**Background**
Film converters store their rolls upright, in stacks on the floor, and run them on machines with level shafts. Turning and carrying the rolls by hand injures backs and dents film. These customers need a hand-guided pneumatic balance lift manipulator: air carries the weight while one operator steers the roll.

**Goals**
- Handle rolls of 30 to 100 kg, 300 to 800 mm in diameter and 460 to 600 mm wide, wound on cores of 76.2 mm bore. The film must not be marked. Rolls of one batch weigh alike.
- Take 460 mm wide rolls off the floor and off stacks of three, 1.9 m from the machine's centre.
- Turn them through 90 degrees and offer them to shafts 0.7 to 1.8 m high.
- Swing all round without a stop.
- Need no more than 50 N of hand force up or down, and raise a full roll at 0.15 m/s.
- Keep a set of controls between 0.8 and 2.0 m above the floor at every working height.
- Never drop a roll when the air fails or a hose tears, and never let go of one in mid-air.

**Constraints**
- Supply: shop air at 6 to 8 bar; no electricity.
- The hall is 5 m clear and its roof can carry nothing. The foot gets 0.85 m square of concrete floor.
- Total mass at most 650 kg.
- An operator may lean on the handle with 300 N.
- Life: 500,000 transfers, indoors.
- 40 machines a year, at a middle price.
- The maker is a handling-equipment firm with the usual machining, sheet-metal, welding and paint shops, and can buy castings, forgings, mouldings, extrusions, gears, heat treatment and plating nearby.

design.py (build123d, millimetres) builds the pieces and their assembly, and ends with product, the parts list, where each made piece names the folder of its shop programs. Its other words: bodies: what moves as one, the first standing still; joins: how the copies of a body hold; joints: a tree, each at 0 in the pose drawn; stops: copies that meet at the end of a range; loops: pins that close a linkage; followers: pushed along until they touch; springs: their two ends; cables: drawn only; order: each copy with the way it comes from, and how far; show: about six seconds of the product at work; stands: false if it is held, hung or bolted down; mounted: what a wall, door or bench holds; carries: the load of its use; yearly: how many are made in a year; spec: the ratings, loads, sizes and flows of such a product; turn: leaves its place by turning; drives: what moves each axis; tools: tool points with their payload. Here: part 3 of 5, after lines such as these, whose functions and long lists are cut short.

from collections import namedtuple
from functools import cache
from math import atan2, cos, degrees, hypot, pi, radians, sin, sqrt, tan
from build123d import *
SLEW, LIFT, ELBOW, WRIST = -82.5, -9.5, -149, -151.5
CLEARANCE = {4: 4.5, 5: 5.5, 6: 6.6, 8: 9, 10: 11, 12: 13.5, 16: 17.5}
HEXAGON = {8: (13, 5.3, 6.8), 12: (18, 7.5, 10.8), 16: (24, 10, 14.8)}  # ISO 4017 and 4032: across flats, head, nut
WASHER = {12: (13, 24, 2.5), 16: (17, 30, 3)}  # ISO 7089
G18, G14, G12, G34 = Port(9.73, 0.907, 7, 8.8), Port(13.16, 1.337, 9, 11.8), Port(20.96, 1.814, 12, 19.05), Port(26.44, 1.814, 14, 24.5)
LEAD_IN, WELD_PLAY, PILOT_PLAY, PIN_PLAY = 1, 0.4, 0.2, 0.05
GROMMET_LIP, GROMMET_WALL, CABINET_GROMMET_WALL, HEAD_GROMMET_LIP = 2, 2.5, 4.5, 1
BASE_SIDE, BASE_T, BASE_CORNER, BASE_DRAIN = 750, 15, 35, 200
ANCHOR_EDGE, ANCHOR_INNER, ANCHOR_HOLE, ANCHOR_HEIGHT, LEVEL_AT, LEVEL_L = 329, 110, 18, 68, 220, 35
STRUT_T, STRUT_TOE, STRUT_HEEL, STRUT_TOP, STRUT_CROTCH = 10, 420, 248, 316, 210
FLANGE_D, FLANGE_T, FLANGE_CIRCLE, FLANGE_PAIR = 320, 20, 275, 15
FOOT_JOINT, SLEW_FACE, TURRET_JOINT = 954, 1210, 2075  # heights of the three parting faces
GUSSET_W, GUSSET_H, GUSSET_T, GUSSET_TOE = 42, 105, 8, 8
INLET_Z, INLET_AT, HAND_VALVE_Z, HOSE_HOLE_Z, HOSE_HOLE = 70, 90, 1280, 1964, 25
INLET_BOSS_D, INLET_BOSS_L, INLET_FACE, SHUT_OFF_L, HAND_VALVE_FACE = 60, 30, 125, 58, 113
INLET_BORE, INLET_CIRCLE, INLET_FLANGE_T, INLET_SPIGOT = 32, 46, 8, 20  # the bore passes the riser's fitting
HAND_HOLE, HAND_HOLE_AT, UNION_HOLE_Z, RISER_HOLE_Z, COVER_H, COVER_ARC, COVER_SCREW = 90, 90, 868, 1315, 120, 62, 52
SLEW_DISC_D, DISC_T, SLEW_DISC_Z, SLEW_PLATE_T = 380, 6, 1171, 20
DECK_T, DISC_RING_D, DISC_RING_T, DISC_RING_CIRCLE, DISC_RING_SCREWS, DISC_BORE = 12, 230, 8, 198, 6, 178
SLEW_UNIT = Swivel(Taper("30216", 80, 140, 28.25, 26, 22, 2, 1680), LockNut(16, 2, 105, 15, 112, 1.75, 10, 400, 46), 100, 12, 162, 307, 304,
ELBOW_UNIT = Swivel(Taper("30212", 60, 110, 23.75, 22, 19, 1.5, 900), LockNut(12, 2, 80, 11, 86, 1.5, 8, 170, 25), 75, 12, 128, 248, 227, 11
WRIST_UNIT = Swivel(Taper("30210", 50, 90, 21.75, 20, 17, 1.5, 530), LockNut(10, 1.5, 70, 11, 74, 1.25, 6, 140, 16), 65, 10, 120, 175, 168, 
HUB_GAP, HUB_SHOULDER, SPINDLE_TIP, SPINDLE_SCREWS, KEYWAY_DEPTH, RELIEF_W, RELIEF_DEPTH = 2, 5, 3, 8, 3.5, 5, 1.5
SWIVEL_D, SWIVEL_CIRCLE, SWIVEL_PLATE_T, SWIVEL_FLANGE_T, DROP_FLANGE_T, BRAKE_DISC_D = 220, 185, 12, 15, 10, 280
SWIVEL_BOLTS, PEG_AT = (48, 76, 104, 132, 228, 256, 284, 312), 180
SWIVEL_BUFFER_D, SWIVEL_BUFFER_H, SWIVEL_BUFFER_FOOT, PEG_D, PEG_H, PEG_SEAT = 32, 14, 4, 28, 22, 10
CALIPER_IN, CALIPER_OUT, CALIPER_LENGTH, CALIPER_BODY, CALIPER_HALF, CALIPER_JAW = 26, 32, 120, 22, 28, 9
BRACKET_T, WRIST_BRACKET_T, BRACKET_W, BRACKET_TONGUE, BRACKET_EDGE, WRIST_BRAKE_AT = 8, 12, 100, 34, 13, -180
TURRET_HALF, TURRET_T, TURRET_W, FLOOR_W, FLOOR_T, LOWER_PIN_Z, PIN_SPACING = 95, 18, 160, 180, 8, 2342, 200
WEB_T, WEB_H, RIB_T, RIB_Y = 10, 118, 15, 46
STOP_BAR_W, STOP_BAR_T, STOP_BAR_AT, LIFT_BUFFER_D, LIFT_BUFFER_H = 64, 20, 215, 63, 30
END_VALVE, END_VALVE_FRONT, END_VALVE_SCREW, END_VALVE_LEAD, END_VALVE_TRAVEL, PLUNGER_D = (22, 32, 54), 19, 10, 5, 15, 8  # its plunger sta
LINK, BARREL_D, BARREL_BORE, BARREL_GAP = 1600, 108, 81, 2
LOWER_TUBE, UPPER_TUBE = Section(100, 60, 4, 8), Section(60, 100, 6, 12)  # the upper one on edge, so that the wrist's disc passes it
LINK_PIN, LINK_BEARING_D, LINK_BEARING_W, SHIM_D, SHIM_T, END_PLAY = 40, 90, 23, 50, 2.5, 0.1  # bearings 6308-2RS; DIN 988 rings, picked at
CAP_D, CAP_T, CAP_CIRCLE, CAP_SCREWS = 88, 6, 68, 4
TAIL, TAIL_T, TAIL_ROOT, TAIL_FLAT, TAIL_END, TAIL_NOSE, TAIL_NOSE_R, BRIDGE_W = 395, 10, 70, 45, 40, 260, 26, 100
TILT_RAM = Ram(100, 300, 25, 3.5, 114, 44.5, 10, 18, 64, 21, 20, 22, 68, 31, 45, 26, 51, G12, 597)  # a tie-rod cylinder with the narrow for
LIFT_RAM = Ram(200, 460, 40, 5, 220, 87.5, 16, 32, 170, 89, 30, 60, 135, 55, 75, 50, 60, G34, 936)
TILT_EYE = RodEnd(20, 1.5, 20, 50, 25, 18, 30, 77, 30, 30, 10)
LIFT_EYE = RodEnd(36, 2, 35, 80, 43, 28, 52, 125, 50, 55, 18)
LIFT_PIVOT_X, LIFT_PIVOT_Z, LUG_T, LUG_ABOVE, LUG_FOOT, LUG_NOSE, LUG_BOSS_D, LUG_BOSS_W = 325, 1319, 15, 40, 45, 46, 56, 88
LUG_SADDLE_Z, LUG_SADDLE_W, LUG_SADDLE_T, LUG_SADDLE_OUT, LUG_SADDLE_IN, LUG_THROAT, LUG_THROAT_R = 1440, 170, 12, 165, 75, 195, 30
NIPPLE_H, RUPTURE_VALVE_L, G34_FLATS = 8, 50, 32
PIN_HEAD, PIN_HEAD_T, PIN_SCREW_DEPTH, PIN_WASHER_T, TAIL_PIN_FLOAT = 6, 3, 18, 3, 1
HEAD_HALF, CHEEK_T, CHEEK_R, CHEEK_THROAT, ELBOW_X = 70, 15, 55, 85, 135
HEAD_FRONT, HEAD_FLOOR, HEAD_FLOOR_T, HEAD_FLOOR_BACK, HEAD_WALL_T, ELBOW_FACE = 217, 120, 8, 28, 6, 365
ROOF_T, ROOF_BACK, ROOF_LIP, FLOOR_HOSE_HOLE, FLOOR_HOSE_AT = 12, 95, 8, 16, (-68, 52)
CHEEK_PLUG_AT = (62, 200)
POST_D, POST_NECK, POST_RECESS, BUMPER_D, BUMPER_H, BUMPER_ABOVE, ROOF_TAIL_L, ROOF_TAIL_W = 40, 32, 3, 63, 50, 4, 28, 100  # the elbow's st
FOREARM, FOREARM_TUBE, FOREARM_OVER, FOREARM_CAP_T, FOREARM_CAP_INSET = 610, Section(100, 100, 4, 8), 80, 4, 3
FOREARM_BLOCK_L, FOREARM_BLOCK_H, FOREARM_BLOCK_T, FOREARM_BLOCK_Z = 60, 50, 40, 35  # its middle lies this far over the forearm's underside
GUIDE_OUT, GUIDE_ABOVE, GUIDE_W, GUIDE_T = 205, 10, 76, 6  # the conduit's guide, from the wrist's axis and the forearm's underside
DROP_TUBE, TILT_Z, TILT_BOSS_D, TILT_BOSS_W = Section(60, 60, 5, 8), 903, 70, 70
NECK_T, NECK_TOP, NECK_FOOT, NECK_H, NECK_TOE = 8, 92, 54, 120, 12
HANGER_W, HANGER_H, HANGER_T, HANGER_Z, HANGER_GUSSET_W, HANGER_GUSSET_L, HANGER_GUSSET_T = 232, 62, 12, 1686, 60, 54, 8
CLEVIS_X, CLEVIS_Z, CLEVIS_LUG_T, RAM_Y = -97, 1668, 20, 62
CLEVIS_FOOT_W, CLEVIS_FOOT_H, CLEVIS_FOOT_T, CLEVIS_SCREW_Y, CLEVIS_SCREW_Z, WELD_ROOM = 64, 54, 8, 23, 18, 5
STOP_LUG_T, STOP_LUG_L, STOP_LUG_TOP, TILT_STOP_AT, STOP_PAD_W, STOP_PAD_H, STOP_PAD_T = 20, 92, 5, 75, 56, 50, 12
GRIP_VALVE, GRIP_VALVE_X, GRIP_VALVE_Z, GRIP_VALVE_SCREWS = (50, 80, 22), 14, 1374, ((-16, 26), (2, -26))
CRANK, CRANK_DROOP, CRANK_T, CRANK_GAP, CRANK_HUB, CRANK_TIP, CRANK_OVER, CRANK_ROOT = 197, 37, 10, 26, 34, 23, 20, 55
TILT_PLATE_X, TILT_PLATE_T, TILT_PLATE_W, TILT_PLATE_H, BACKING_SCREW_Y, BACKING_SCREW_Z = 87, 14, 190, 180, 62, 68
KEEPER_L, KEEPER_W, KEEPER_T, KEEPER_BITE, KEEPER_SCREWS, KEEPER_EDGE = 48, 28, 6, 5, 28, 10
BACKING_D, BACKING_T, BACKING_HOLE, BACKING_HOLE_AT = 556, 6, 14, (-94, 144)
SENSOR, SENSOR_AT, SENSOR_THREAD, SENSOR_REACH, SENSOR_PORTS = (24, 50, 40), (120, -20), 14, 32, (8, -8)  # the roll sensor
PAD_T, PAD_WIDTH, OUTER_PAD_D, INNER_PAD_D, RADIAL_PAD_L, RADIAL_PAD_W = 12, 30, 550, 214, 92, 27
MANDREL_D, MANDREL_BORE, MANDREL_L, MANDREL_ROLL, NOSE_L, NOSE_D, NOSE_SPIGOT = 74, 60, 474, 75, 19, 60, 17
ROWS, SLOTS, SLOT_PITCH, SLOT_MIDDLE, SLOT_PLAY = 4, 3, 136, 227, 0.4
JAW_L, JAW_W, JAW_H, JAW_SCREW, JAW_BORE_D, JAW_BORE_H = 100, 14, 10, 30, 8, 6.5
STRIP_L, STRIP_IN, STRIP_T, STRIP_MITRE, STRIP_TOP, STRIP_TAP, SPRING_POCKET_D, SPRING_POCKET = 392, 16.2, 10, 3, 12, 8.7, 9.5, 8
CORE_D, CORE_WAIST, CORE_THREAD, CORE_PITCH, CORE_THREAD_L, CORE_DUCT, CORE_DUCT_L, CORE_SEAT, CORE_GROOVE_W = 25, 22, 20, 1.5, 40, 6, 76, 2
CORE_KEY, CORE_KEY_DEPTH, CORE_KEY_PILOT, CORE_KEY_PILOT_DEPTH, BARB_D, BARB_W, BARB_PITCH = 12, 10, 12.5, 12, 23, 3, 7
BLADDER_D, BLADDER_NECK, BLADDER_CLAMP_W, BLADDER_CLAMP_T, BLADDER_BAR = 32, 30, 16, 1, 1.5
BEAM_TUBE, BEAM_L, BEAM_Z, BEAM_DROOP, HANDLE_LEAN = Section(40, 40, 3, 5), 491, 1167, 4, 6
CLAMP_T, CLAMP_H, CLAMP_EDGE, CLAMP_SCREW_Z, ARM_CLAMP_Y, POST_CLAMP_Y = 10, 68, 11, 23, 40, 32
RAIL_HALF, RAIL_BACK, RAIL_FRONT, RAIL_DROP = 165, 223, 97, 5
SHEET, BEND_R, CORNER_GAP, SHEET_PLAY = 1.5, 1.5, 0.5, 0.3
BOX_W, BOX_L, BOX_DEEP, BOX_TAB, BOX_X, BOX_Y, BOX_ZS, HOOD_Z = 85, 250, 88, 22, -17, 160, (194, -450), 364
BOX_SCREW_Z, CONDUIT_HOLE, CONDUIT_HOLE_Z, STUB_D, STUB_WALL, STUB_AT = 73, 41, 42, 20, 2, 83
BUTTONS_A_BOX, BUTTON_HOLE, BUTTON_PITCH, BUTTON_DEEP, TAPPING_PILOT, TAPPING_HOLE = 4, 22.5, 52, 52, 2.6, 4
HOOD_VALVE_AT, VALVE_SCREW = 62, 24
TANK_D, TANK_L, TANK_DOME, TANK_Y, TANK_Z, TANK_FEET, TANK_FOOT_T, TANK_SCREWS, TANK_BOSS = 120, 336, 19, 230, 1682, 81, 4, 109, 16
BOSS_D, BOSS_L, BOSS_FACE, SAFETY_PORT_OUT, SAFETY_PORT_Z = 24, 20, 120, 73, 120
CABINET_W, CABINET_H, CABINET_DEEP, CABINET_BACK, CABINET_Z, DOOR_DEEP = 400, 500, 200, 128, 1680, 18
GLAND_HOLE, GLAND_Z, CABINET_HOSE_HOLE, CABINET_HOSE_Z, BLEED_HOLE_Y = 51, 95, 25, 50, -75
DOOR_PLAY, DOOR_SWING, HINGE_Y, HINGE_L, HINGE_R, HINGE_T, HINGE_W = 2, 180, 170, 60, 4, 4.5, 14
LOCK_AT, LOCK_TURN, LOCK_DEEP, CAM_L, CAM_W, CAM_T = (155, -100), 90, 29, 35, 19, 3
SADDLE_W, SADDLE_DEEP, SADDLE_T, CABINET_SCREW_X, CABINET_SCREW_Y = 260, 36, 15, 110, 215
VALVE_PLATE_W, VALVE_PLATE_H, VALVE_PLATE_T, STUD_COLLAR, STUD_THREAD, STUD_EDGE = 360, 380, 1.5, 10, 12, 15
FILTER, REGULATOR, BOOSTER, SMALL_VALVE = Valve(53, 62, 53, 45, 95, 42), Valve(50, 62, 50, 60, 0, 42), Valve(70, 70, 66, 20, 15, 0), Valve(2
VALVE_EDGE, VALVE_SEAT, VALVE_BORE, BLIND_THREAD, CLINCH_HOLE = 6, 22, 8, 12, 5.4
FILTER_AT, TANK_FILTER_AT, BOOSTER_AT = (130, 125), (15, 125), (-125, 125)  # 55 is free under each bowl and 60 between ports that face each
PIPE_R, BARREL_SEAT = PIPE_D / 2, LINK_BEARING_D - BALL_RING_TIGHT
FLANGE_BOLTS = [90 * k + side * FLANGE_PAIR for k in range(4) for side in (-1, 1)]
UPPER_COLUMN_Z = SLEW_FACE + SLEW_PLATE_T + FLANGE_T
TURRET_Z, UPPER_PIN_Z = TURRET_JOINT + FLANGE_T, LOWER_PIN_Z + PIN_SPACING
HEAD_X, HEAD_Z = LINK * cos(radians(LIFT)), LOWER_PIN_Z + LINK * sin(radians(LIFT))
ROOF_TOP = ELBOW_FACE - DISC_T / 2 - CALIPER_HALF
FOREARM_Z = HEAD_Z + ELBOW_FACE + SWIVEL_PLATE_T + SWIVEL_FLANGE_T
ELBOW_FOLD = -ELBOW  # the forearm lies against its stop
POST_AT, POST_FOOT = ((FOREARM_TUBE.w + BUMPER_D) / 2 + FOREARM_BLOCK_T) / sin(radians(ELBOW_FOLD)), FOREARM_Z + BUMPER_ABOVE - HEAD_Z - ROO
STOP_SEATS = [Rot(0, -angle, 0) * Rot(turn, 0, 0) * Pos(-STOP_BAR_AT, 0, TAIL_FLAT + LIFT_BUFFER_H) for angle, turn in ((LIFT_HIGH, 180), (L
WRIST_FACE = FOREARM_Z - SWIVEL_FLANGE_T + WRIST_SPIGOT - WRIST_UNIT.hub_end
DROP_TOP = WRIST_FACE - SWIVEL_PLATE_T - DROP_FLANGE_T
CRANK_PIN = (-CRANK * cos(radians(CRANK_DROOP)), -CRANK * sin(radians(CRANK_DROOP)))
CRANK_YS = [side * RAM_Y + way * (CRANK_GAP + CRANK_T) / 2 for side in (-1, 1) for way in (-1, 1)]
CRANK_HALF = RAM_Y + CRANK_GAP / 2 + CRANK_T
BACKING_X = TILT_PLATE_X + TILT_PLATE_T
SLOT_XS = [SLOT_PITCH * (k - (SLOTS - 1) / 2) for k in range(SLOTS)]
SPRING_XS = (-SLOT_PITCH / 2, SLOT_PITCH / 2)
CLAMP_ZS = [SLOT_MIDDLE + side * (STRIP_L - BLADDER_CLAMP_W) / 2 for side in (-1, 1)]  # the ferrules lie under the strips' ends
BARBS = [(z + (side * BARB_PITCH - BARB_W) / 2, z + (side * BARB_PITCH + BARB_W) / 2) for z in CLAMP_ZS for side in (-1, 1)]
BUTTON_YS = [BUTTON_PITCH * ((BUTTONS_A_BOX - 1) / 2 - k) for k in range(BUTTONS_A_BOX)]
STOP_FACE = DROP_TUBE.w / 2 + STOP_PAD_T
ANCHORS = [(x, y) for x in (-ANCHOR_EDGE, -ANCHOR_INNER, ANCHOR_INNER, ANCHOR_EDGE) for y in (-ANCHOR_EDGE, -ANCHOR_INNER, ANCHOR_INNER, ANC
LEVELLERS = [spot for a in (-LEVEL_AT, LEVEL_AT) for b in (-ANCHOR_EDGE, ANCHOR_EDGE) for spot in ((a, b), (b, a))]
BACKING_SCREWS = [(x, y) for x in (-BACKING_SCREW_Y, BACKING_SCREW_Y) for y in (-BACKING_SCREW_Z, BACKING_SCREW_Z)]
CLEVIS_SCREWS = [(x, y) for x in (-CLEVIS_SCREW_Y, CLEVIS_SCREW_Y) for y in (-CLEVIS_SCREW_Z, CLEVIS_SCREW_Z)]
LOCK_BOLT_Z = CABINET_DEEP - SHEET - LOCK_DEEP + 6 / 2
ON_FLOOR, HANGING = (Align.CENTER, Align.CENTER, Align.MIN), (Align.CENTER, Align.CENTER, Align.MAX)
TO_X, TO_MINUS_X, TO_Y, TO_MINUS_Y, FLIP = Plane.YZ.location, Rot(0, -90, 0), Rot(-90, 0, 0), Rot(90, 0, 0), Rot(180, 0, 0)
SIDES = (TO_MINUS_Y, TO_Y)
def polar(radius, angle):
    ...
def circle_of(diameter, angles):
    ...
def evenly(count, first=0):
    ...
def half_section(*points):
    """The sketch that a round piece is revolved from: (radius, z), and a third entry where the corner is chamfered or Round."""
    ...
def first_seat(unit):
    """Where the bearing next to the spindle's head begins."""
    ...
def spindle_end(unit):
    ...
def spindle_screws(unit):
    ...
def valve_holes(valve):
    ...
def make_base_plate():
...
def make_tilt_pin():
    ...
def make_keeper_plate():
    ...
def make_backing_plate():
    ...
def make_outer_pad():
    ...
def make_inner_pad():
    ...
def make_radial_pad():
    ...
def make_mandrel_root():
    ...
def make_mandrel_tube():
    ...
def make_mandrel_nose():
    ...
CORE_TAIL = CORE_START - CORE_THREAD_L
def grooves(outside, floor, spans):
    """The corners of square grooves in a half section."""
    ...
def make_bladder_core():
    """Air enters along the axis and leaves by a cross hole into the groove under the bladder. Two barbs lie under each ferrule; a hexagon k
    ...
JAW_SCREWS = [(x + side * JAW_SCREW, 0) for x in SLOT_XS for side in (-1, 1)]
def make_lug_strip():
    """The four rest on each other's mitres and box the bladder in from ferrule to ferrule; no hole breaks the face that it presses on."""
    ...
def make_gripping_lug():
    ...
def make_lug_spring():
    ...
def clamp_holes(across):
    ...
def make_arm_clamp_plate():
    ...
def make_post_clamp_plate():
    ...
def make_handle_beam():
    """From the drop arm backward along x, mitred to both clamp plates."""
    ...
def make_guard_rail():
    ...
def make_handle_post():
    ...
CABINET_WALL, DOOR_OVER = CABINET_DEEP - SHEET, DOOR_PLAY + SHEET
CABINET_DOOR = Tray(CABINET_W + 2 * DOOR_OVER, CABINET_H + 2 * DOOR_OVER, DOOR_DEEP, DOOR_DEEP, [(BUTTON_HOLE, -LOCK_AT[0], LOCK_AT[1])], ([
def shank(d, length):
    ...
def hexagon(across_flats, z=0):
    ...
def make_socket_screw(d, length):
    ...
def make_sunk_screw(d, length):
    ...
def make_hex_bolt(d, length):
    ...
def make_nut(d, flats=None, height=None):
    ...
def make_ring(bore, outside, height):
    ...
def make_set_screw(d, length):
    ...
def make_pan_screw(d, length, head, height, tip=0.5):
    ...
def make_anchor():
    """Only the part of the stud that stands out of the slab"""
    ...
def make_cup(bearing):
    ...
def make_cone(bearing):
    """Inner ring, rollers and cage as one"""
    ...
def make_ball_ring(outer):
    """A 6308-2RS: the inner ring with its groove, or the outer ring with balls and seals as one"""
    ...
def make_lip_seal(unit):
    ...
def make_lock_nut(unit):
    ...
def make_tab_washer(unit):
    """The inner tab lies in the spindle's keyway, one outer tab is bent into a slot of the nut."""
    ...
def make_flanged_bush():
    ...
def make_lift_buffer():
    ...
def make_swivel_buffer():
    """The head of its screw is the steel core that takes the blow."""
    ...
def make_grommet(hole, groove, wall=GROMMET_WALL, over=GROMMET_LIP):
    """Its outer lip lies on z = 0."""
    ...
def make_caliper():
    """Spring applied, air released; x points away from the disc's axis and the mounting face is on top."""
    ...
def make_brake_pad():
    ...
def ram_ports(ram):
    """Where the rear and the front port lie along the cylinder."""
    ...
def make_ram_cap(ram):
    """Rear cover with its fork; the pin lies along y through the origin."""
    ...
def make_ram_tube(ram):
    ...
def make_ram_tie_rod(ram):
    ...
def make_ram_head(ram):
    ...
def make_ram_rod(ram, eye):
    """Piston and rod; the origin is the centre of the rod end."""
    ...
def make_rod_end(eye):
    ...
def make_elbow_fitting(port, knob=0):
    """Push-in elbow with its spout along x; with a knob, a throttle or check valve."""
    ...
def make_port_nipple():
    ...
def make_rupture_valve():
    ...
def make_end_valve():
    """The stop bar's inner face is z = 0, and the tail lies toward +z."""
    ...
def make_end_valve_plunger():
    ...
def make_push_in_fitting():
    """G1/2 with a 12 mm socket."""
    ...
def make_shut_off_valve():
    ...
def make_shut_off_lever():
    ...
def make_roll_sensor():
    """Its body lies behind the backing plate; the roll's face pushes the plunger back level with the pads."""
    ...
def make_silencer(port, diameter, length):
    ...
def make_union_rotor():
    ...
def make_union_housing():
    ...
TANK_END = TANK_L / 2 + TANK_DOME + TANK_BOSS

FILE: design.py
def make_safety_valve():
    with BuildPart() as part:
        extrude(hexagon(G14.d + 3), amount=10)
        revolve(shank(G14.d, G14.depth), Axis.Z)
        revolve(half_section((0, 0), (7.5, 0), (7.5, 34, LEAD_IN), (3, 34), (3, 38), (6, 38), (6, 43, LEAD_IN), (0, 43)), Axis.Z)
    return part.part


def make_drain_cock():
    with BuildPart() as part:
        extrude(hexagon(21), amount=46)
        revolve(shank(G14.d, G14.depth), Axis.Z)
    return part.part


def make_drain_lever():
    with BuildPart() as part:
        with BuildSketch(Plane.YZ):
            Polygon((10.5, 24), (50, 28), (68, 34), (68, 46), (48, 42), (10.5, 36), align=None)
        extrude(amount=4, both=True)
    return part.part


@cache
def make_tee(radius):
    with BuildPart() as part:
        Cylinder(radius, 5 * radius, rotation=(0, 90, 0))
        Cylinder(radius, 2.5 * radius, align=ON_FLOOR)
    return part.part


def make_check_valve():
    with BuildPart() as part:
        revolve(half_section((0, -22), (8, -22), (8, -14), (11, -14, LEAD_IN), (11, 14, LEAD_IN), (8, 14), (8, 22), (0, 22)), Axis.Z)
    return part.part


@cache
def make_conduit_gland():
    with BuildPart() as part:
        extrude(hexagon(60), amount=8)
        revolve(half_section((0, -14), (25, -14), (25, 0), (27, 0), (27, 26, 2 * LEAD_IN), (0, 26)), Axis.Z)
        Hole(22)
    return part.part


@cache
def make_valve(valve):
    """A valve or regulator that stands on z = 0 and is screwed on from the front; its tubes end on its faces, without their fittings"""
    with BuildPart() as part:
        Box(valve.width, valve.length, valve.height, align=ON_FLOOR)
        chamfer(part.edges().filter_by(Axis.Z), 3)
        for reach, way in ((valve.knob, TO_Y), (valve.bowl, TO_MINUS_Y)):
            if reach:
                with Locations(Pos(0, 0, valve.height / 2) * way * Pos(0, 0, valve.length / 2)):
                    Cylinder(0.35 * min(valve.width, valve.height), reach, align=ON_FLOOR)
        if valve.gauge:
            with Locations((0, 0, valve.height + 10)):
                Cylinder(valve.gauge / 6, 10, align=HANGING)
                Cylinder(valve.gauge / 2, 22, align=ON_FLOOR)
        with Locations(*[(x, y, valve.height) for x, y in valve_holes(valve)]):
            CounterBoreHole(CLEARANCE[4] / 2, VALVE_BORE / 2, valve.height - VALVE_SEAT)
    return part.part


BOOSTER_INLET = Pos(BOOSTER.width / 2, 0, FILTER.height / 2) * TO_X


def make_volume_booster():
    with BuildPart() as part:
        add(make_valve(BOOSTER))
        with Locations(BOOSTER_INLET):
            Hole(G12.d / 2, G12.depth + 3)
    return part.part


def make_hood_valve(width, length, height):
    """It stands on z = 0, with two M4 holes in its back; its tubes end on its faces, without their fittings"""
    with BuildPart() as part:
        Box(width, length, height, align=ON_FLOOR)
        chamfer(part.edges().filter_by(Axis.Z), 3)
        with Locations(*[Pos(0, side * VALVE_SCREW, 0) * FLIP for side in (-1, 1)]):
            Hole(4 / 2, BLIND_THREAD)
    return part.part


def make_grip_valve():
    width, length, height = GRIP_VALVE
    with BuildPart() as part:
        Box(width, length, height, align=ON_FLOOR)
        with Locations((-12, 0, height / 2)):
            with Locations(TO_Y):  # inlet
                Cylinder(9, length / 2 + 34, align=ON_FLOOR)
            with Locations(Pos(0, -length / 2, 0) * TO_MINUS_Y):
                Hole(G14.d / 2, G14.depth + 3)
        with Locations((15, 18, 0)):  # outlet
            Cylinder(8, height + 18, align=ON_FLOOR)
        with Locations(*GRIP_VALVE_SCREWS):
            Hole(CLEARANCE[4] / 2)
    return part.part


@cache
def make_button_valve(head, height):
    """A 22 mm operator on a slim 3/2 valve; the panel's face is z = 0."""
    with BuildPart() as part:
        revolve(half_section((0, -BUTTON_DEEP), (10, -BUTTON_DEEP), (10, -14), (11, -14), (11, 0), (14.5, 0), (14.5, 8), (10, 8), (10, height - 7), (head / 2, height - 7), (head / 2, height, 3), (0, height)), Axis.Z)
    return part.part


def make_bladder():
    """Squeezed to a neck and into the core's barbs at each end by its ferrules."""
    (start, first), (last, end) = ((z - BLADDER_CLAMP_W / 2 - LEAD_IN, z + BLADDER_CLAMP_W / 2 + LEAD_IN) for z in CLAMP_ZS)
    inside, neck = CORE_D / 2, BLADDER_NECK / 2
    with BuildPart() as part:
        revolve(half_section((inside, start), *grooves(inside, BARB_D / 2, BARBS), (inside, end), (neck, end), *grooves(neck, BLADDER_D / 2, [(last, first)]), (neck, start)), Axis.Z)
    return part.part


@cache
def make_ferrule():
    """Its chamfers lead it in between the strips."""
    bore, half = BLADDER_NECK / 2, BLADDER_CLAMP_W / 2
    with BuildPart() as part:
        revolve(half_section((bore, -half), (bore + BLADDER_CLAMP_T, -half, LEAD_IN / 2), (bore + BLADDER_CLAMP_T, half, LEAD_IN / 2), (bore, half)), Axis.Z)
    return part.part


# ---------------------------------------------------------------- frames of the links
WORLD, TURRET = Location(), Rot(0, 0, SLEW)
LOWER, UPPER = (TURRET * Pos(0, 0, z) * Rot(0, -LIFT, 0) for z in (LOWER_PIN_Z, UPPER_PIN_Z))
HEAD = TURRET * Pos(HEAD_X, 0, HEAD_Z)
ELBOW_AXIS = HEAD * Pos(ELBOW_X, 0, 0)
FLOOR_HOSE = ELBOW_AXIS * Pos(*FLOOR_HOSE_AT, HEAD_FLOOR) * FLIP
ARM = TURRET * Pos(HEAD_X + ELBOW_X, 0, 0) * Rot(0, 0, ELBOW)
WRIST_AXIS = ARM * Pos(FOREARM, 0, 0)
TOOL = WRIST_AXIS * Rot(0, 0, WRIST)
TILT = TOOL * Pos(0, 0, TILT_Z)
BACKING = TILT * Pos(BACKING_X, 0, 0) * TO_X
MANDREL = BACKING * Rot(0, 0, MANDREL_ROLL)
STRIPS = [MANDREL * Rot(0, 0, angle) * Pos(STRIP_IN, 0, SLOT_MIDDLE) * Rot(0, 90, 0) for angle in evenly(ROWS)]

SLEW_SEAT, ELBOW_SEAT = TURRET * Pos(0, 0, SLEW_FACE) * FLIP, ARM * Pos(0, 0, HEAD_Z + ELBOW_FACE) * FLIP
WRIST_SEAT = TOOL * Pos(0, 0, WRIST_FACE) * Rot(0, 0, -90)
HUB_JOINT = WRIST_AXIS * Pos(0, 0, FOREARM_Z)
WRIST_BRAKE = WRIST_AXIS * Rot(0, 0, WRIST_BRAKE_AT) * Pos(0, 0, WRIST_FACE + DISC_T / 2)
SLEW_CALIPER = Pos(SLEW_DISC_D / 2, 0, SLEW_DISC_Z + DISC_T / 2)
REAR = TURRET * Rot(0, 0, 180)  # the second slew caliper
CALIPERS = [TURRET * SLEW_CALIPER, ELBOW_AXIS * Pos(BRAKE_DISC_D / 2, 0, ELBOW_FACE - DISC_T / 2) * FLIP, WRIST_BRAKE * Pos(BRAKE_DISC_D / 2, 0, 0), REAR * SLEW_CALIPER]

SWIVEL_HOLES = [Pos(*hole) for hole in circle_of(SWIVEL_CIRCLE, SWIVEL_BOLTS)]
BOLTED = [(ELBOW_SEAT * Pos(0, 0, DISC_T), DISC_T + SWIVEL_PLATE_T + SWIVEL_FLANGE_T), (HUB_JOINT, 2 * SWIVEL_FLANGE_T), (WRIST_SEAT * Pos(0, 0, DISC_T), DISC_T + SWIVEL_PLATE_T + DROP_FLANGE_T)]
PEG, POST_TOP = WRIST_SEAT * Pos(*polar(SWIVEL_CIRCLE / 2, PEG_AT), DISC_T), ELBOW_AXIS * Pos(-POST_AT, 0, FOREARM_Z - HEAD_Z + BUMPER_ABOVE + BUMPER_H)
FLANGE_HOLES = [Pos(*hole) for hole in circle_of(FLANGE_CIRCLE, FLANGE_BOLTS)]
FLANGE_JOINTS = [Pos(0, 0, FOOT_JOINT), TURRET * Pos(0, 0, TURRET_JOINT)]
DIAGONALS = [Rot(0, 0, angle) for angle in evenly(4, 45)]

PIVOTS = [(frame * Pos(0, 0, z), half, half + t) for frame, half, t in ((TURRET * Pos(0, 0, LOWER_PIN_Z), TURRET_HALF, TURRET_T), (HEAD, HEAD_HALF, CHEEK_T)) for z in (0, PIN_SPACING)]
BEARING_SEATS = [pivot * side * Pos(0, 0, bearing_shoulder(outside)) for pivot, _, outside in PIVOTS for side in SIDES]
CAP_SEATS = [pivot * side * Pos(0, 0, outside) for pivot, _, outside in PIVOTS for side in SIDES]
STOP_BARS = [TURRET * Pos(0, 0, UPPER_PIN_Z) * seat for seat in STOP_SEATS]
END_VALVE_SEAT = STOP_BARS[1] * Pos((STOP_BAR_W + END_VALVE[0]) / 2, 0, 0) * FLIP
GUIDE = WRIST_AXIS * Pos(GUIDE_OUT, 0, FOREARM_Z + GUIDE_ABOVE)
FOREARM_BLOCKS = [ARM * Pos(-POST_AT * cos(radians(ELBOW_FOLD)), 0, FOREARM_Z + FOREARM_BLOCK_Z) * side * Pos(0, 0, FOREARM_TUBE.w / 2) for side in SIDES]
CHEEK_PLUGS = [HEAD * Pos(CHEEK_PLUG_AT[0], 0, CHEEK_PLUG_AT[1]) * side * Pos(0, 0, HEAD_HALF + CHEEK_T) for side in SIDES]

LIFT_SPAN = (LIFT_PIVOT_X - TAIL * cos(radians(LIFT)), UPPER_PIN_Z - TAIL * sin(radians(LIFT)) - LIFT_PIVOT_Z)
TILT_SPAN = (CRANK_PIN[0] - CLEVIS_X, TILT_Z + CRANK_PIN[1] - CLEVIS_Z)
LIFT_LENGTH, TILT_LENGTH = hypot(*LIFT_SPAN), hypot(*TILT_SPAN)
LIFT_PIVOT, TAIL_PIVOT = TURRET * Pos(-LIFT_PIVOT_X, 0, LIFT_PIVOT_Z), UPPER * Pos(-TAIL, 0, 0)
LIFT_CYLINDER = LIFT_PIVOT * Rot(0, degrees(atan2(*LIFT_SPAN)), 0) * Rot(0, 0, 180)
TILT_CYLINDERS = [TOOL * Pos(CLEVIS_X, side * RAM_Y, CLEVIS_Z) * Rot(0, degrees(atan2(*TILT_SPAN)), 0) for side in (-1, 1)]
LIFT_ROD, TILT_RODS = LIFT_CYLINDER * Pos(0, 0, LIFT_LENGTH), [cylinder * Pos(0, 0, TILT_LENGTH) for cylinder in TILT_CYLINDERS]
LIFT_PORTS = [LIFT_CYLINDER * Pos(LIFT_RAM.cap / 2, 0, z) * TO_X * Rot(0, 0, 180) for z in ram_ports(LIFT_RAM)]
BLOCK = LIFT_PORTS[1] * Pos(0, 0, NIPPLE_H)
SET_DOWN, LOWERING = (BLOCK * seat for seat in BLOCK_VALVES)
LOCK_UP = BLOCK * BLOCK_END * Pos(0, 0, RUPTURE_VALVE_L) * Rot(0, 0, 180)
TILT_PORTS = [cylinder * Pos(TILT_RAM.cap / 2, 0, z) * TO_X * Rot(0, 0, turn) for cylinder in TILT_CYLINDERS for z, turn in zip(ram_ports(TILT_RAM), (90, -90))]
CRANK_EYES = [TILT * Pos(CRANK_PIN[0], side * RAM_Y, CRANK_PIN[1]) for side in (-1, 1)]
PINS = [(frame * side * Pos(0, 0, grip / 2), grip) for frame, side, grip in ((TAIL_PIVOT, TO_MINUS_Y, TAIL_GRIP), (LIFT_PIVOT, TO_Y, LIFT_RAM.ear_w), (TOOL * Pos(CLEVIS_X, 0, CLEVIS_Z), TO_MINUS_Y, CLEVIS_GRIP),
                                                                           (CRANK_EYES[0], TO_Y, CRANK_GRIP), (CRANK_EYES[1], TO_MINUS_Y, CRANK_GRIP))]
PIN_ENDS = [pin * Pos(0, 0, -grip - end_play) * FLIP for (pin, grip), end_play in zip(PINS, (TAIL_PIN_FLOAT, *[WELD_PLAY] * 4))]
CLEVIS_FEET = [TOOL * Pos(-DROP_TUBE.w / 2 - HANGER_T - CLEVIS_FOOT_T, side * RAM_Y, HANGER_Z) * TO_X for side in (-1, 1)]

ARM_CLAMP = TOOL * Pos(0, 0, BEAM_Z) * TO_X
BEAM = TOOL * Pos(-DROP_TUBE.w / 2 - CLAMP_T, 0, BEAM_Z) * Rot(0, 0, 180) * Rot(0, BEAM_DROOP, 0)
HANDLE = BEAM * Pos(BEAM_L, 0, 0) * Rot(0, -BEAM_DROOP, 0) * Rot(0, 0, 180) * Rot(0, HANDLE_LEAN, 0) * Pos(-BEAM_TUBE.w / 2 - CLAMP_T, 0, 0)
POST_CLAMP = HANDLE * TO_X
BOXES = [HANDLE * Pos(BOX_X, side * BOX_Y, z) * TO_X for side in (-1, 1) for z in BOX_ZS]
HOOD_SEAT = HANDLE * Pos(BEAM_TUBE.w / 2, 0, HOOD_Z) * TO_X * Rot(0, 0, 90)
BOX_BODIES = [box * Rot(0, 0, turn) for box, turn in zip(BOXES, (180, 0, 180, 0))]  # the conduits enter between the two stations
BUTTONS = [box * Pos(0, y, 0) for y in BUTTON_YS for box in BOXES]
CONDUIT_HOLES = [box * Pos(0, 0, CONDUIT_HOLE_Z) * TO_Y * Pos(0, 0, BOX_L / 2) for box in (*BOX_BODIES, HOOD_SEAT, HOOD_SEAT * Rot(0, 0, 180))]
GRIP_VALVE_SEAT = TOOL * Pos(GRIP_VALVE_X, -DROP_TUBE.h / 2, GRIP_VALVE_Z) * TO_MINUS_Y
CORE_PORT = TILT * Pos(BACKING_X + CORE_TAIL, 0, 0) * TO_MINUS_X * Rot(0, 0, -25)
SENSOR_SEAT = BACKING * Pos(*SENSOR_AT)
CABINET_SEAT = TURRET * Pos(0, -CABINET_BACK, CABINET_Z) * TO_MINUS_Y
VALVE_FACE = CABINET_SEAT * Pos(0, 0, SHEET + STUD_COLLAR + VALVE_PLATE_T)
RISE_THROTTLE = VALVE_FACE * Pos(*BOOSTER_AT) * BOOSTER_INLET
HINGES = [CABINET_SEAT * Pos(-CABINET_DOOR.width / 2 - HINGE_T, y, CABINET_DEEP - DOOR_DEEP) * TO_MINUS_Y for y in (-HINGE_Y, HINGE_Y)]
LOCK, LOCK_BOLT = CABINET_SEAT * Pos(*LOCK_AT, CABINET_WALL), CABINET_SEAT * Pos(CABINET_W / 2, LOCK_AT[1], LOCK_BOLT_Z) * TO_X
TANK = TURRET * Pos(0, TANK_Y, TANK_Z)
TANK_INLET, TANK_DRAIN = TANK * Pos(0, 0, TANK_END) * Rot(0, 0, -45), TANK * Pos(0, 0, -TANK_END) * FLIP * Rot(0, 0, 180)
SAFETY_PORT = TANK * Pos(-SAFETY_PORT_OUT, 0, SAFETY_PORT_Z) * TO_MINUS_X
HOSE_HOLES = [TURRET * Pos(PIPE_R, 0, HOSE_HOLE_Z) * TO_X,
              *[CABINET_SEAT * Pos(0, y, CABINET_HOSE_Z) * side * Pos(0, 0, CABINET_W / 2) for side, y in ((TO_X, FILTER_AT[1]), (TO_MINUS_X, FILTER_AT[1]), (TO_MINUS_X, BLEED_HOLE_Y))]]
INLET, HAND_VALVE = Rot(0, 0, INLET_AT) * Pos(INLET_FACE, 0, INLET_Z) * TO_X, TURRET * Pos(0, HAND_VALVE_FACE, HAND_VALVE_Z) * TO_Y * Rot(0, 0, 180)
SHUT_OFF, INNER_FITTING = INLET * Pos(0, 0, INLET_FLANGE_T), INLET * Pos(0, 0, -INLET_SPIGOT) * FLIP
INLET_ELBOW = SHUT_OFF * Pos(0, 0, SHUT_OFF_L) * Rot(0, 0, 180)
COVERS = [Rot(0, 0, HAND_HOLE_AT) * Pos(0, 0, UNION_HOLE_Z), TURRET * Rot(0, 0, -HAND_HOLE_AT) * Pos(0, 0, RISER_HOLE_Z)]
SWIVEL_BUFFER = WRIST_BRAKE * Pos(SWIVEL_CIRCLE / 2, 0, CALIPER_HALF) * FLIP
UNION, RISER = SLEW_SEAT * Pos(0, 0, spindle_end(SLEW_UNIT)), TURRET * Pos(0, 0, SLEW_FACE + SLEW_UNIT.spigot_h)
GLANDS = [*[CABINET_SEAT * Pos(0, 0, GLAND_Z) * side * Pos(0, 0, CABINET_H / 2) for side in (TO_Y, TO_MINUS_Y)], GUIDE * Pos(0, 0, GUIDE_T)]
TEE, CHECK_VALVE = TURRET * Pos(150, 31, 1890) * Rot(0, 0, 90) * Rot(0, 45, 0) * Rot(180, 0, 0), TURRET * Pos(76, 165, 1886) * Rot(0, 0, 130) * Rot(0, 60, 0)
TILT_TEES = [TOOL * Pos(-262, -30, 1590) * Rot(0, -25, 0) * Rot(0, 0, 90) * Rot(-90, 0, 0), TOOL * Pos(-345, -20, 1385) * Rot(0, 55, 0) * Rot(0, 0, 90) * Rot(-90, 0, 0)]
SUNK = WELD_PLAY / 2  # a countersunk head lies this far under the face


def bearing_seats(seat, unit):
    return seat * Pos(0, 0, first_seat(unit) + unit.bearing.width) * FLIP, seat * Pos(0, 0, unit.last - unit.bearing.width)


def tie_rods(cylinder, ram):
    return [cylinder * Pos(x * ram.tie_at, y * ram.tie_at, ram.tube) for x in (-1, 1) for y in (-1, 1)]


if __name__ == "__main__":
    washer_12, washer_16 = make_ring(*WASHER[12]), make_ring(*WASHER[16])
    tapping_screw, valve_screw = make_pan_screw(3.5, 9.5, 6.6, 2.9, 2.8), make_pan_screw(4, 10, 8, 3.1)
    assembly = Compound(children=[
        WORLD * make_base_plate(),  # Base plate-1
        *[turn * Pos(0, STRUT_T / 2, BASE_T) * TO_MINUS_Y * make_base_strut() for turn in DIAGONALS],  # Base strut
        *[Pos(x, y, 0) * make_anchor() for x, y in ANCHORS],  # Anchor stud
        *[Pos(x, y, BASE_T) * washer_16 for x, y in ANCHORS],  # Anchor washer
        *[Pos(x, y, BASE_T + WASHER[16][2]) * make_nut(16) for x, y in ANCHORS],  # Anchor nut
        *[Pos(x, y, LEVEL_L) * make_set_screw(12, LEVEL_L) for x, y in LEVELLERS],  # Levelling screw
        Rot(0, 0, INLET_AT) * Pos(0, 0, BASE_T) * make_lower_column(),  # Lower column-1
        Pos(0, 0, BASE_T + STRUT_TOP) * make_column_collar(),  # Column collar-1
        INLET * Pos(0, 0, -INLET_BOSS_L) * make_inlet_boss(),  # Inlet boss-1
        INLET * make_inlet_flange(),  # Inlet flange-1
        *[SHUT_OFF * Pos(x, y) * make_socket_screw(5, 16) for x, y in INLET_SCREWS],  # Inlet screw
        *[cover * make_hand_hole_cover() for cover in COVERS],  # Hand hole cover
        *[cover * seat * make_socket_screw(5, 8) for cover in COVERS for seat in cover_screws(on_pipe(0, 0) * Pos(0, 0, SHEET))],  # Cover screw
        SHUT_OFF * make_shut_off_valve(),  # Shut-off valve-1
        SHUT_OFF * make_shut_off_lever(),  # Shut-off lever-1
        INLET_ELBOW * make_elbow_fitting(G12),  # Air inlet-1
        *[frame * Pos(0, 0, z - FLANGE_T) * make_column_flange() for frame, z in ((WORLD, FOOT_JOINT), (TURRET, UPPER_COLUMN_Z), (TURRET, TURRET_JOINT))],  # Column flange
        *[joint * make_seat_flange() for joint in FLANGE_JOINTS],  # Seat flange
        *[turn * Pos(PIPE_R, -GUSSET_T / 2, FOOT_JOINT - FLANGE_T) * TO_Y * make_column_gusset() for turn in DIAGONALS],  # Column gusset
        *[TURRET * turn * Pos(PIPE_R, GUSSET_T / 2, UPPER_COLUMN_Z) * TO_MINUS_Y * make_column_gusset() for turn in DIAGONALS],  # Column gusset
        *[TURRET * turn * Pos(PIPE_R, -GUSSET_T / 2, TURRET_JOINT - FLANGE_T) * TO_Y * make_column_gusset() for turn in DIAGONALS],  # Column gusset
        *[joint * hole * Pos(0, 0, FLANGE_T) * make_socket_screw(16, 60) for joint in FLANGE_JOINTS for hole in FLANGE_HOLES],  # Column screw
        *[joint * hole * Pos(0, 0, -FLANGE_T) * FLIP * washer_16 for joint in FLANGE_JOINTS for hole in FLANGE_HOLES],  # Column washer
        *[joint * hole * Pos(0, 0, -FLANGE_T - WASHER[16][2]) * FLIP * make_nut(16) for joint in FLANGE_JOINTS for hole in FLANGE_HOLES],  # Column nut
        Pos(0, 0, FOOT_JOINT + FLANGE_T) * make_slew_sleeve(),  # Slew sleeve-1
        Pos(0, 0, SLEW_DISC_Z - DECK_T) * make_slew_deck(),  # Slew deck-1
        SLEW_SEAT * make_slew_hub(),  # Slew hub-1
        Pos(0, 0, SLEW_DISC_Z) * make_slew_brake_disc(),  # Slew brake disc-1
        Pos(0, 0, SLEW_DISC_Z + DISC_T) * make_disc_ring(),  # Disc ring-1
        *[Pos(x, y, SLEW_DISC_Z + DISC_T + DISC_RING_T) * make_socket_screw(8, 25) for x, y in circle_of(DISC_RING_CIRCLE, evenly(DISC_RING_SCREWS))],  # Disc screw
        SLEW_SEAT * make_slew_spindle(),  # Slew spindle-1
        *[seat * make_cup(SLEW_UNIT.bearing) for seat in bearing_seats(SLEW_SEAT, SLEW_UNIT)],  # Slew bearing cup
        *[seat * make_cone(SLEW_UNIT.bearing) for seat in bearing_seats(SLEW_SEAT, SLEW_UNIT)],  # Slew bearing cone
        SLEW_SEAT * Pos(0, 0, SLEW_UNIT.head_t + HUB_GAP + 1) * make_lip_seal(SLEW_UNIT),  # Slew seal-1
        SLEW_SEAT * Pos(0, 0, SLEW_UNIT.last) * make_tab_washer(SLEW_UNIT),  # Slew tab washer-1
        SLEW_SEAT * Pos(0, 0, SLEW_UNIT.last + SLEW_UNIT.nut.washer_t) * make_lock_nut(SLEW_UNIT),  # Slew lock nut-1
        UNION * make_union_rotor(),  # Rotary union rotor-1
        UNION * make_union_housing(),  # Rotary union housing-1
        *[seat * make_push_in_fitting() for seat in (RISER, INNER_FITTING)],  # Riser fitting
        TURRET * Pos(0, 0, SLEW_FACE) * make_slew_plate(),  # Slew plate-1
        *[TURRET * Pos(x, y, SLEW_FACE + SLEW_PLATE_T) * make_socket_screw(12, 40) for x, y in spindle_screws(SLEW_UNIT)],  # Slew spindle screw
        *[frame * Pos(0, 0, SLEW_FACE - BRACKET_T) * make_slew_brake_bracket() for frame in (TURRET, REAR)],  # Slew brake bracket
        *[TURRET * hole * Pos(0, 0, UPPER_COLUMN_Z) * make_socket_screw(16, 50) for hole in FLANGE_HOLES],  # Slew plate screw
        *[seat * make_caliper() for seat in CALIPERS],  # Brake caliper
        *[seat * side * make_brake_pad() for seat in CALIPERS for side in (WORLD, FLIP)],  # Brake pad
        *[seat * Pos(x, y, CALIPER_HALF + t) * make_socket_screw(8, 25) for seat, t in zip(CALIPERS, (BRACKET_T, ROOF_T, WRIST_BRACKET_T, BRACKET_T)) for x, y in caliper_screws(0)],  # Caliper screw
        TURRET * Pos(0, 0, UPPER_COLUMN_Z) * make_upper_column(),  # Upper column-1
        *[TURRET * Pos(0, BOSS_FACE - BOSS_L, TANK_Z + side * TANK_SCREWS) * TO_Y * make_column_boss() for side in (-1, 1)],  # Column boss
        HAND_VALVE * Pos(0, 0, -BOSS_L) * make_column_boss(),  # Column boss-3
        *[TURRET * Pos(0, 0, CABINET_Z + side * CABINET_SCREW_Y - SADDLE_T / 2) * make_cabinet_saddle() for side in (-1, 1)],  # Cabinet saddle
        LIFT_PIVOT * Pos(0, LUG_T / 2, 0) * TO_MINUS_Y * make_lift_lug(),  # Lift lug-1
        LIFT_PIVOT * TO_Y * make_lug_boss(),  # Lug boss-1
        REAR * Pos(0, 0, LUG_SADDLE_Z) * make_lug_saddle(),  # Lug saddle-1
        *[TURRET * Pos(0, y, LOWER_PIN_Z) * TO_MINUS_Y * make_turret_plate() for y in (-TURRET_HALF, TURRET_HALF + TURRET_T)],  # Turret plate
        TURRET * Pos(0, 0, TURRET_Z) * make_turret_floor(),  # Turret floor-1
        TURRET * Pos(-WEB_T / 2, 0, TURRET_Z + FLOOR_T + WEB_H / 2) * TO_X * make_turret_web(),  # Turret web-1
        *[TURRET * Pos(WEB_T / 2, side * RIB_Y + RIB_T / 2, TURRET_Z + FLOOR_T) * TO_MINUS_Y * make_turret_rib() for side in (-1, 1)],  # Turret rib
        *[bar * make_stop_bar() for bar in STOP_BARS],  # Stop bar
        *[bar * FLIP * make_lift_buffer() for bar in STOP_BARS],  # Lift buffer
        END_VALVE_SEAT * make_end_valve(),  # End valve-1
        END_VALVE_SEAT * make_end_valve_plunger(),  # End valve plunger-1
        *[STOP_BARS[1] * hole * Pos(0, 0, END_VALVE[0]) * make_socket_screw(4, 30) for hole in END_VALVE_SCREWS],  # Mounting screw
        LOWER * make_lower_link(),  # Lower link-1
        UPPER * make_upper_link(),  # Upper link-1
        *[link * TO_Y * make_turret_barrel() for link in (LOWER, UPPER)],  # Turret barrel
        *[link * Pos(LINK, 0, 0) * TO_Y * make_head_barrel() for link in (LOWER, UPPER)],  # Head barrel
        *[UPPER * Pos(0, y, 0) * TO_MINUS_Y * make_tail_plate() for y in (-UPPER_TUBE.w / 2, UPPER_TUBE.w / 2 + TAIL_T)],  # Tail plate
        *[UPPER * side * Pos(-STOP_BAR_AT, 0, TAIL_FLAT - TAIL_T) * make_tail_bridge() for side in (FLIP, WORLD)],  # Tail bridge
        *[seat * make_ball_ring(True) for seat in BEARING_SEATS],  # Link bearing outer ring
        *[seat * make_ball_ring(False) for seat in BEARING_SEATS],  # Link bearing inner ring
        *[seat * Pos(0, 0, LINK_BEARING_W) * make_ring(LINK_PIN, SHIM_D, SHIM_T) for seat in BEARING_SEATS],  # Support ring
        *[pivot * TO_Y * make_turret_pin() for pivot, _, _ in PIVOTS[:2]],  # Turret pin
        *[pivot * TO_Y * make_head_pin() for pivot, _, _ in PIVOTS[2:]],  # Head pin
        *[seat * make_pin_cap() for seat in CAP_SEATS],  # Pin cap
        *[seat * Pos(x, y, CAP_T) * make_socket_screw(6, 16) for seat in CAP_SEATS for x, y in CAP_HOLES],  # Cap screw
        LIFT_CYLINDER * make_ram_cap(LIFT_RAM),  # Lift cylinder cap-1
        LIFT_CYLINDER * make_ram_tube(LIFT_RAM),  # Lift cylinder tube-1
        LIFT_CYLINDER * make_ram_head(LIFT_RAM),  # Lift cylinder head-1
        *[seat * make_ram_tie_rod(LIFT_RAM) for seat in tie_rods(LIFT_CYLINDER, LIFT_RAM)],  # Lift cylinder tie rod
        LIFT_ROD * make_ram_rod(LIFT_RAM, LIFT_EYE),  # Lift piston rod-1
        LIFT_ROD * Pos(0, 0, -LIFT_EYE.reach) * FLIP * make_nut(LIFT_EYE.thread, LIFT_EYE.nut_af, LIFT_EYE.nut_t),  # Lift rod nut-1
        LIFT_ROD * make_rod_end(LIFT_EYE),  # Lift rod end-1
        LIFT_PORTS[0] * make_silencer(G34, 36, 48),  # Lift silencer-1
        LIFT_PORTS[1] * make_port_nipple(),  # Port nipple-1
        BLOCK * make_port_block(),  # Port block-1
        SET_DOWN * make_valve(SMALL_VALVE),  # Set-down valve-1
        LOWERING * make_valve(SMALL_VALVE),  # Lowering valve-1
        *[BLOCK * hole * Pos(0, 0, VALVE_SEAT) * make_socket_screw(4, 30) for hole in BLOCK_SCREWS],  # Mounting screw
        BLOCK * BLOCK_END * make_rupture_valve(),  # Rupture valve-1
        LOCK_UP * make_elbow_fitting(G34, 20),  # Lock-up valve-1
        *[TAIL_PIVOT * side * Pos(0, 0, LIFT_EYE.ball_w / 2) * make_tail_spacer() for side in SIDES],  # Tail spacer
        PINS[0][0] * make_tail_pin(),  # Tail pin-1
        PINS[1][0] * make_lug_pin(),  # Lug pin-1
        PINS[2][0] * make_clevis_pin(),  # Clevis pin-1
        *[pin * make_crank_pin() for pin, _ in PINS[3:]],  # Crank pin
        *[end * make_large_end_washer() for end in (*PIN_ENDS[:2], POST_TOP)],  # Large end washer
        *[end * make_small_end_washer() for end in PIN_ENDS[2:]],  # Small end washer
        *[end * Pos(0, 0, PIN_WASHER_T) * make_socket_screw(8, 16) for end in (*PIN_ENDS, POST_TOP)],  # Pin screw with thread lock
        *[HEAD * Pos(0, y, 0) * TO_MINUS_Y * make_head_cheek() for y in (-HEAD_HALF, HEAD_HALF + CHEEK_T)],  # Head cheek
        *[plug * make_socket_screw(8, 12) for plug in CHEEK_PLUGS],  # Cheek screw
        ELBOW_AXIS * Pos(0, 0, HEAD_FLOOR) * make_head_floor(),  # Head floor-1
        FLOOR_HOSE * make_grommet(FLOOR_HOSE_HOLE, HEAD_FLOOR_T, over=HEAD_GROMMET_LIP),  # Head grommet-1
        HEAD * Pos(HEAD_FRONT - HEAD_WALL_T, 0, ROOF_TOP - ROOF_T - HEAD_FRONT_H / 2) * TO_X * make_head_front(),  # Head front-1
        ELBOW_AXIS * Pos(0, 0, ROOF_TOP - ROOF_T) * make_head_roof(),  # Head roof-1
        POST_TOP * Pos(0, 0, -BUMPER_H) * FLIP * make_stop_post(),  # Stop post-1
        POST_TOP * FLIP * make_ring(POST_NECK, BUMPER_D, BUMPER_H),  # Elbow bumper-1
        ELBOW_SEAT * make_elbow_hub(),  # Elbow hub-1
        ELBOW_SEAT * make_elbow_spindle(),  # Elbow spindle-1
        *[seat * make_cup(ELBOW_UNIT.bearing) for seat in bearing_seats(ELBOW_SEAT, ELBOW_UNIT)],  # Elbow bearing cup
        *[seat * make_cone(ELBOW_UNIT.bearing) for seat in bearing_seats(ELBOW_SEAT, ELBOW_UNIT)],  # Elbow bearing cone
        ELBOW_SEAT * Pos(0, 0, ELBOW_UNIT.head_t + HUB_GAP + 1) * make_lip_seal(ELBOW_UNIT),  # Elbow seal-1
        ELBOW_SEAT * Pos(0, 0, ELBOW_UNIT.last) * make_tab_washer(ELBOW_UNIT),  # Elbow tab washer-1

        ELBOW_SEAT * Pos(0, 0, ELBOW_UNIT.last + ELBOW_UNIT.nut.washer_t) * make_lock_nut(ELBOW_UNIT),  # Elbow lock nut-1
        ELBOW_SEAT * Pos(0, 0, ELBOW_UNIT.hub_end) * make_hub_cap(),  # Hub cap-1
        *[seat * FLIP * make_spindle_plate() for seat in (ELBOW_SEAT, WRIST_SEAT)],  # Spindle plate
        *[seat * FLIP * Pos(x, y, SWIVEL_PLATE_T - SUNK) * make_sunk_screw(10, 25) for seat in (ELBOW_SEAT, WRIST_SEAT) for x, y in spindle_screws(WRIST_UNIT)],  # Spindle screw
        *[seat * make_brake_disc() for seat in (ELBOW_SEAT, WRIST_SEAT)],  # Brake disc
        *[face * hole * make_hex_bolt(12, 50) for face, _ in BOLTED for hole in SWIVEL_HOLES],  # Flange bolt
        *[face * hole * Pos(0, 0, -grip) * FLIP * washer_12 for face, grip in BOLTED for hole in SWIVEL_HOLES],  # Flange washer
        *[face * hole * Pos(0, 0, -grip - WASHER[12][2]) * FLIP * make_nut(12) for face, grip in BOLTED for hole in SWIVEL_HOLES],  # Flange nut
        PEG * make_peg_sleeve(),  # Peg sleeve-1
        PEG * Pos(0, 0, PEG_SEAT) * make_socket_screw(12, 30),  # Stop peg-1
        SWIVEL_BUFFER * make_swivel_buffer(),  # Swivel buffer-1
        SWIVEL_BUFFER * Pos(0, 0, SWIVEL_BUFFER_FOOT) * make_socket_screw(10, 16),  # Buffer screw-1
        ARM * Pos(0, 0, FOREARM_Z - SWIVEL_FLANGE_T) * make_elbow_flange(),  # Elbow flange-1
        ARM * Pos(0, 0, FOREARM_Z + FOREARM_TUBE.h / 2) * make_forearm(),  # Forearm-1
        *[ARM * Pos(x, 0, FOREARM_Z + FOREARM_TUBE.h / 2) * TO_X * make_forearm_cap() for x in (-FOREARM_OVER - FOREARM_CAP_T, FOREARM + FOREARM_OVER)],  # Forearm cap
        *[seat * make_forearm_block() for seat in FOREARM_BLOCKS],  # Forearm block
        GUIDE * make_conduit_guide(),  # Conduit guide-1
        HUB_JOINT * FLIP * make_wrist_flange(),  # Wrist flange-1
        HUB_JOINT * Pos(0, 0, -2 * SWIVEL_FLANGE_T) * make_hub_flange(),  # Hub flange-1
        WRIST_SEAT * make_wrist_hub(),  # Wrist hub-1
        WRIST_BRAKE * Pos(0, 0, CALIPER_HALF) * make_wrist_brake_bracket(),  # Wrist brake bracket-1
        WRIST_SEAT * make_wrist_spindle(),  # Wrist spindle-1
        *[seat * make_cup(WRIST_UNIT.bearing) for seat in bearing_seats(WRIST_SEAT, WRIST_UNIT)],  # Wrist bearing cup
        *[seat * make_cone(WRIST_UNIT.bearing) for seat in bearing_seats(WRIST_SEAT, WRIST_UNIT)],  # Wrist bearing cone
        WRIST_SEAT * Pos(0, 0, WRIST_UNIT.head_t + HUB_GAP + 1) * make_lip_seal(WRIST_UNIT),  # Wrist seal-1
        WRIST_SEAT * Pos(0, 0, WRIST_UNIT.last) * make_tab_washer(WRIST_UNIT),  # Wrist tab washer-1
        WRIST_SEAT * Pos(0, 0, WRIST_UNIT.last + WRIST_UNIT.nut.washer_t) * make_lock_nut(WRIST_UNIT),  # Wrist lock nut-1
        WRIST_SEAT * Pos(0, 0, DROP_TOP - WRIST_FACE) * make_drop_flange(),  # Drop flange-1
        TILT * make_drop_arm(),  # Drop arm-1
        *[TOOL * Rot(0, 0, angle) * Pos(0, NECK_T / 2, DROP_TOP) * TO_MINUS_Y * make_neck_gusset() for angle in evenly(4)],  # Neck gusset
        TOOL * Pos(-DROP_TUBE.w / 2 - HANGER_T, 0, HANGER_Z) * TO_X * make_hanger_plate(),  # Hanger plate-1
        *[TOOL * Pos(-DROP_TUBE.w / 2, 0, HANGER_Z) * side * Pos(0, DROP_TUBE.h / 2, -HANGER_GUSSET_T / 2) * make_hanger_gusset() for side in (FLIP, WORLD)],  # Hanger gusset
        *[TOOL * Pos(CLEVIS_X, side * RAM_Y + CLEVIS_LUG_T / 2, CLEVIS_Z) * TO_MINUS_Y * make_clevis_lug() for side in (-1, 1)],  # Clevis lug
        *[foot * make_clevis_foot() for foot in CLEVIS_FEET],  # Clevis foot
        *[foot * Pos(x, y) * FLIP * make_socket_screw(8, 20) for foot in CLEVIS_FEET for x, y in CLEVIS_SCREWS],  # Clevis screw
        TILT * TO_Y * make_tilt_boss(),  # Tilt boss-1
        TILT * Pos(DROP_TUBE.w / 2, 0, TILT_STOP_AT) * TO_X * make_stop_pad(),  # Stop pad-1
        TILT * Pos(0, STOP_LUG_T / 2, 0) * TO_MINUS_Y * make_stop_lug(),  # Stop lug-1
        *[TILT * side * Pos(0, 0, TILT_BOSS_W / 2) * make_flanged_bush() for side in SIDES],  # Tilt bush
        *[cylinder * make_ram_cap(TILT_RAM) for cylinder in TILT_CYLINDERS],  # Tilt cylinder cap
        *[cylinder * make_ram_tube(TILT_RAM) for cylinder in TILT_CYLINDERS],  # Tilt cylinder tube
        *[cylinder * make_ram_head(TILT_RAM) for cylinder in TILT_CYLINDERS],  # Tilt cylinder head
        *[seat * make_ram_tie_rod(TILT_RAM) for cylinder in TILT_CYLINDERS for seat in tie_rods(cylinder, TILT_RAM)],  # Tilt cylinder tie rod
        *[rod * make_ram_rod(TILT_RAM, TILT_EYE) for rod in TILT_RODS],  # Tilt piston rod
        *[rod * Pos(0, 0, -TILT_EYE.reach) * FLIP * make_nut(TILT_EYE.thread, TILT_EYE.nut_af, TILT_EYE.nut_t) for rod in TILT_RODS],  # Tilt rod nut
        *[rod * make_rod_end(TILT_EYE) for rod in TILT_RODS],  # Tilt rod end
        *[port * make_elbow_fitting(G12, 22) for port in TILT_PORTS],  # Throttle valve
        *[TILT * Pos(0, y + CRANK_T / 2, 0) * TO_MINUS_Y * make_crank() for y in CRANK_YS],  # Crank
        TILT * Pos(TILT_PLATE_X, 0, 0) * TO_X * make_tilt_plate(),  # Tilt plate-1
        TILT * TO_MINUS_Y * make_tilt_pin(),  # Tilt pin-1
        TILT * TO_MINUS_Y * Pos(0, 0, CRANK_HALF) * make_keeper_plate(),  # Keeper plate-1
        *[TILT * TO_MINUS_Y * Pos(x, y, CRANK_HALF + KEEPER_T) * make_socket_screw(6, 16) for x, y in KEEPER_HOLES],  # Keeper screw
        *[TILT * Pos(STOP_FACE + HEXAGON[12][1], y, z) * TO_MINUS_X * make_hex_bolt(12, 50) for y, z in TILT_STOPS],  # Tilt stop screw
        *[TILT * Pos(TILT_PLATE_X, y, z) * TO_MINUS_X * make_nut(12) for y, z in TILT_STOPS],  # Tilt stop nut
        BACKING * make_backing_plate(),  # Backing plate-1
        SENSOR_SEAT * make_roll_sensor(),  # Roll sensor-1
        SENSOR_SEAT * Pos(0, 0, BACKING_T) * make_nut(SENSOR_THREAD, 19, 5),  # Sensor nut-1
        *[BACKING * Pos(x, y, -TILT_PLATE_T) * FLIP * make_socket_screw(6, 20) for x, y in BACKING_SCREWS],  # Backing screw
        BACKING * Pos(0, 0, BACKING_T) * make_outer_pad(),  # Outer pad-1
        BACKING * Pos(0, 0, BACKING_T) * make_inner_pad(),  # Inner pad-1
        *[BACKING * turn * Pos(start, 0, BACKING_T) * make_radial_pad() for turn, start in zip(DIAGONALS, (INNER_PAD_D / 2, OUTER_PAD_D / 2 - PAD_WIDTH - RADIAL_PAD_L - WELD_PLAY) * 2)],  # Radial pad
        BACKING * make_mandrel_root(),  # Mandrel root-1
        MANDREL * make_mandrel_tube(),  # Mandrel tube-1
        MANDREL * make_mandrel_nose(),  # Mandrel nose-1
        MANDREL * make_bladder_core(),  # Bladder core-1
        MANDREL * make_bladder(),  # Bladder-1
        *[MANDREL * Pos(0, 0, z) * make_ferrule() for z in CLAMP_ZS],  # Bladder clamp
        MANDREL * Pos(0, 0, MANDREL_L - SUNK) * make_sunk_screw(10, 60),  # Nose screw-1
        *[BACKING * Pos(x, y, -TILT_PLATE_T) * FLIP * make_socket_screw(10, 25) for x, y in ROOT_HOLES],  # Mandrel screw
        CORE_PORT * make_elbow_fitting(G18, 12),  # Bladder check valve-1
        *[strip * make_lug_strip() for strip in STRIPS],  # Lug strip
        *[strip * Pos(x, 0, STRIP_T) * make_gripping_lug() for strip in STRIPS for x in SLOT_XS],  # Gripping lug
        *[strip * Pos(x, y, STRIP_T + JAW_H - JAW_BORE_H) * make_socket_screw(4, 10) for strip in STRIPS for x, y in JAW_SCREWS],  # Lug screw
        *[strip * Pos(x, 0, STRIP_T - SPRING_POCKET) * make_lug_spring() for strip in STRIPS for x in SPRING_XS],  # Lug spring
        *[ARM_CLAMP * Pos(0, 0, x) * make_arm_clamp_plate() for x in (-DROP_TUBE.w / 2 - CLAMP_T, DROP_TUBE.w / 2)],  # Arm clamp plate
        *[ARM_CLAMP * Pos(x, y, -DROP_TUBE.w / 2 - CLAMP_T) * FLIP * make_hex_bolt(8, 90) for x, y in clamp_holes(ARM_CLAMP_Y)],  # Arm clamp bolt
        *[ARM_CLAMP * Pos(x, y, DROP_TUBE.w / 2 + CLAMP_T) * make_nut(8) for x, y in clamp_holes(ARM_CLAMP_Y)],  # Clamp nut
        BEAM * make_handle_beam(),  # Handle beam-1
        BEAM * Pos(0, 0, -RAIL_DROP) * make_guard_rail(),  # Guard rail-1
        *[POST_CLAMP * Pos(0, 0, x) * make_post_clamp_plate() for x in (BEAM_TUBE.w / 2, -BEAM_TUBE.w / 2 - CLAMP_T)],  # Post clamp plate
        *[POST_CLAMP * Pos(x, y, -BEAM_TUBE.w / 2 - CLAMP_T) * FLIP * make_hex_bolt(8, 70) for x, y in clamp_holes(POST_CLAMP_Y)],  # Post clamp bolt
        *[POST_CLAMP * Pos(x, y, BEAM_TUBE.w / 2 + CLAMP_T) * make_nut(8) for x, y in clamp_holes(POST_CLAMP_Y)],  # Clamp nut
        HANDLE * make_handle_post(),  # Handle post-1
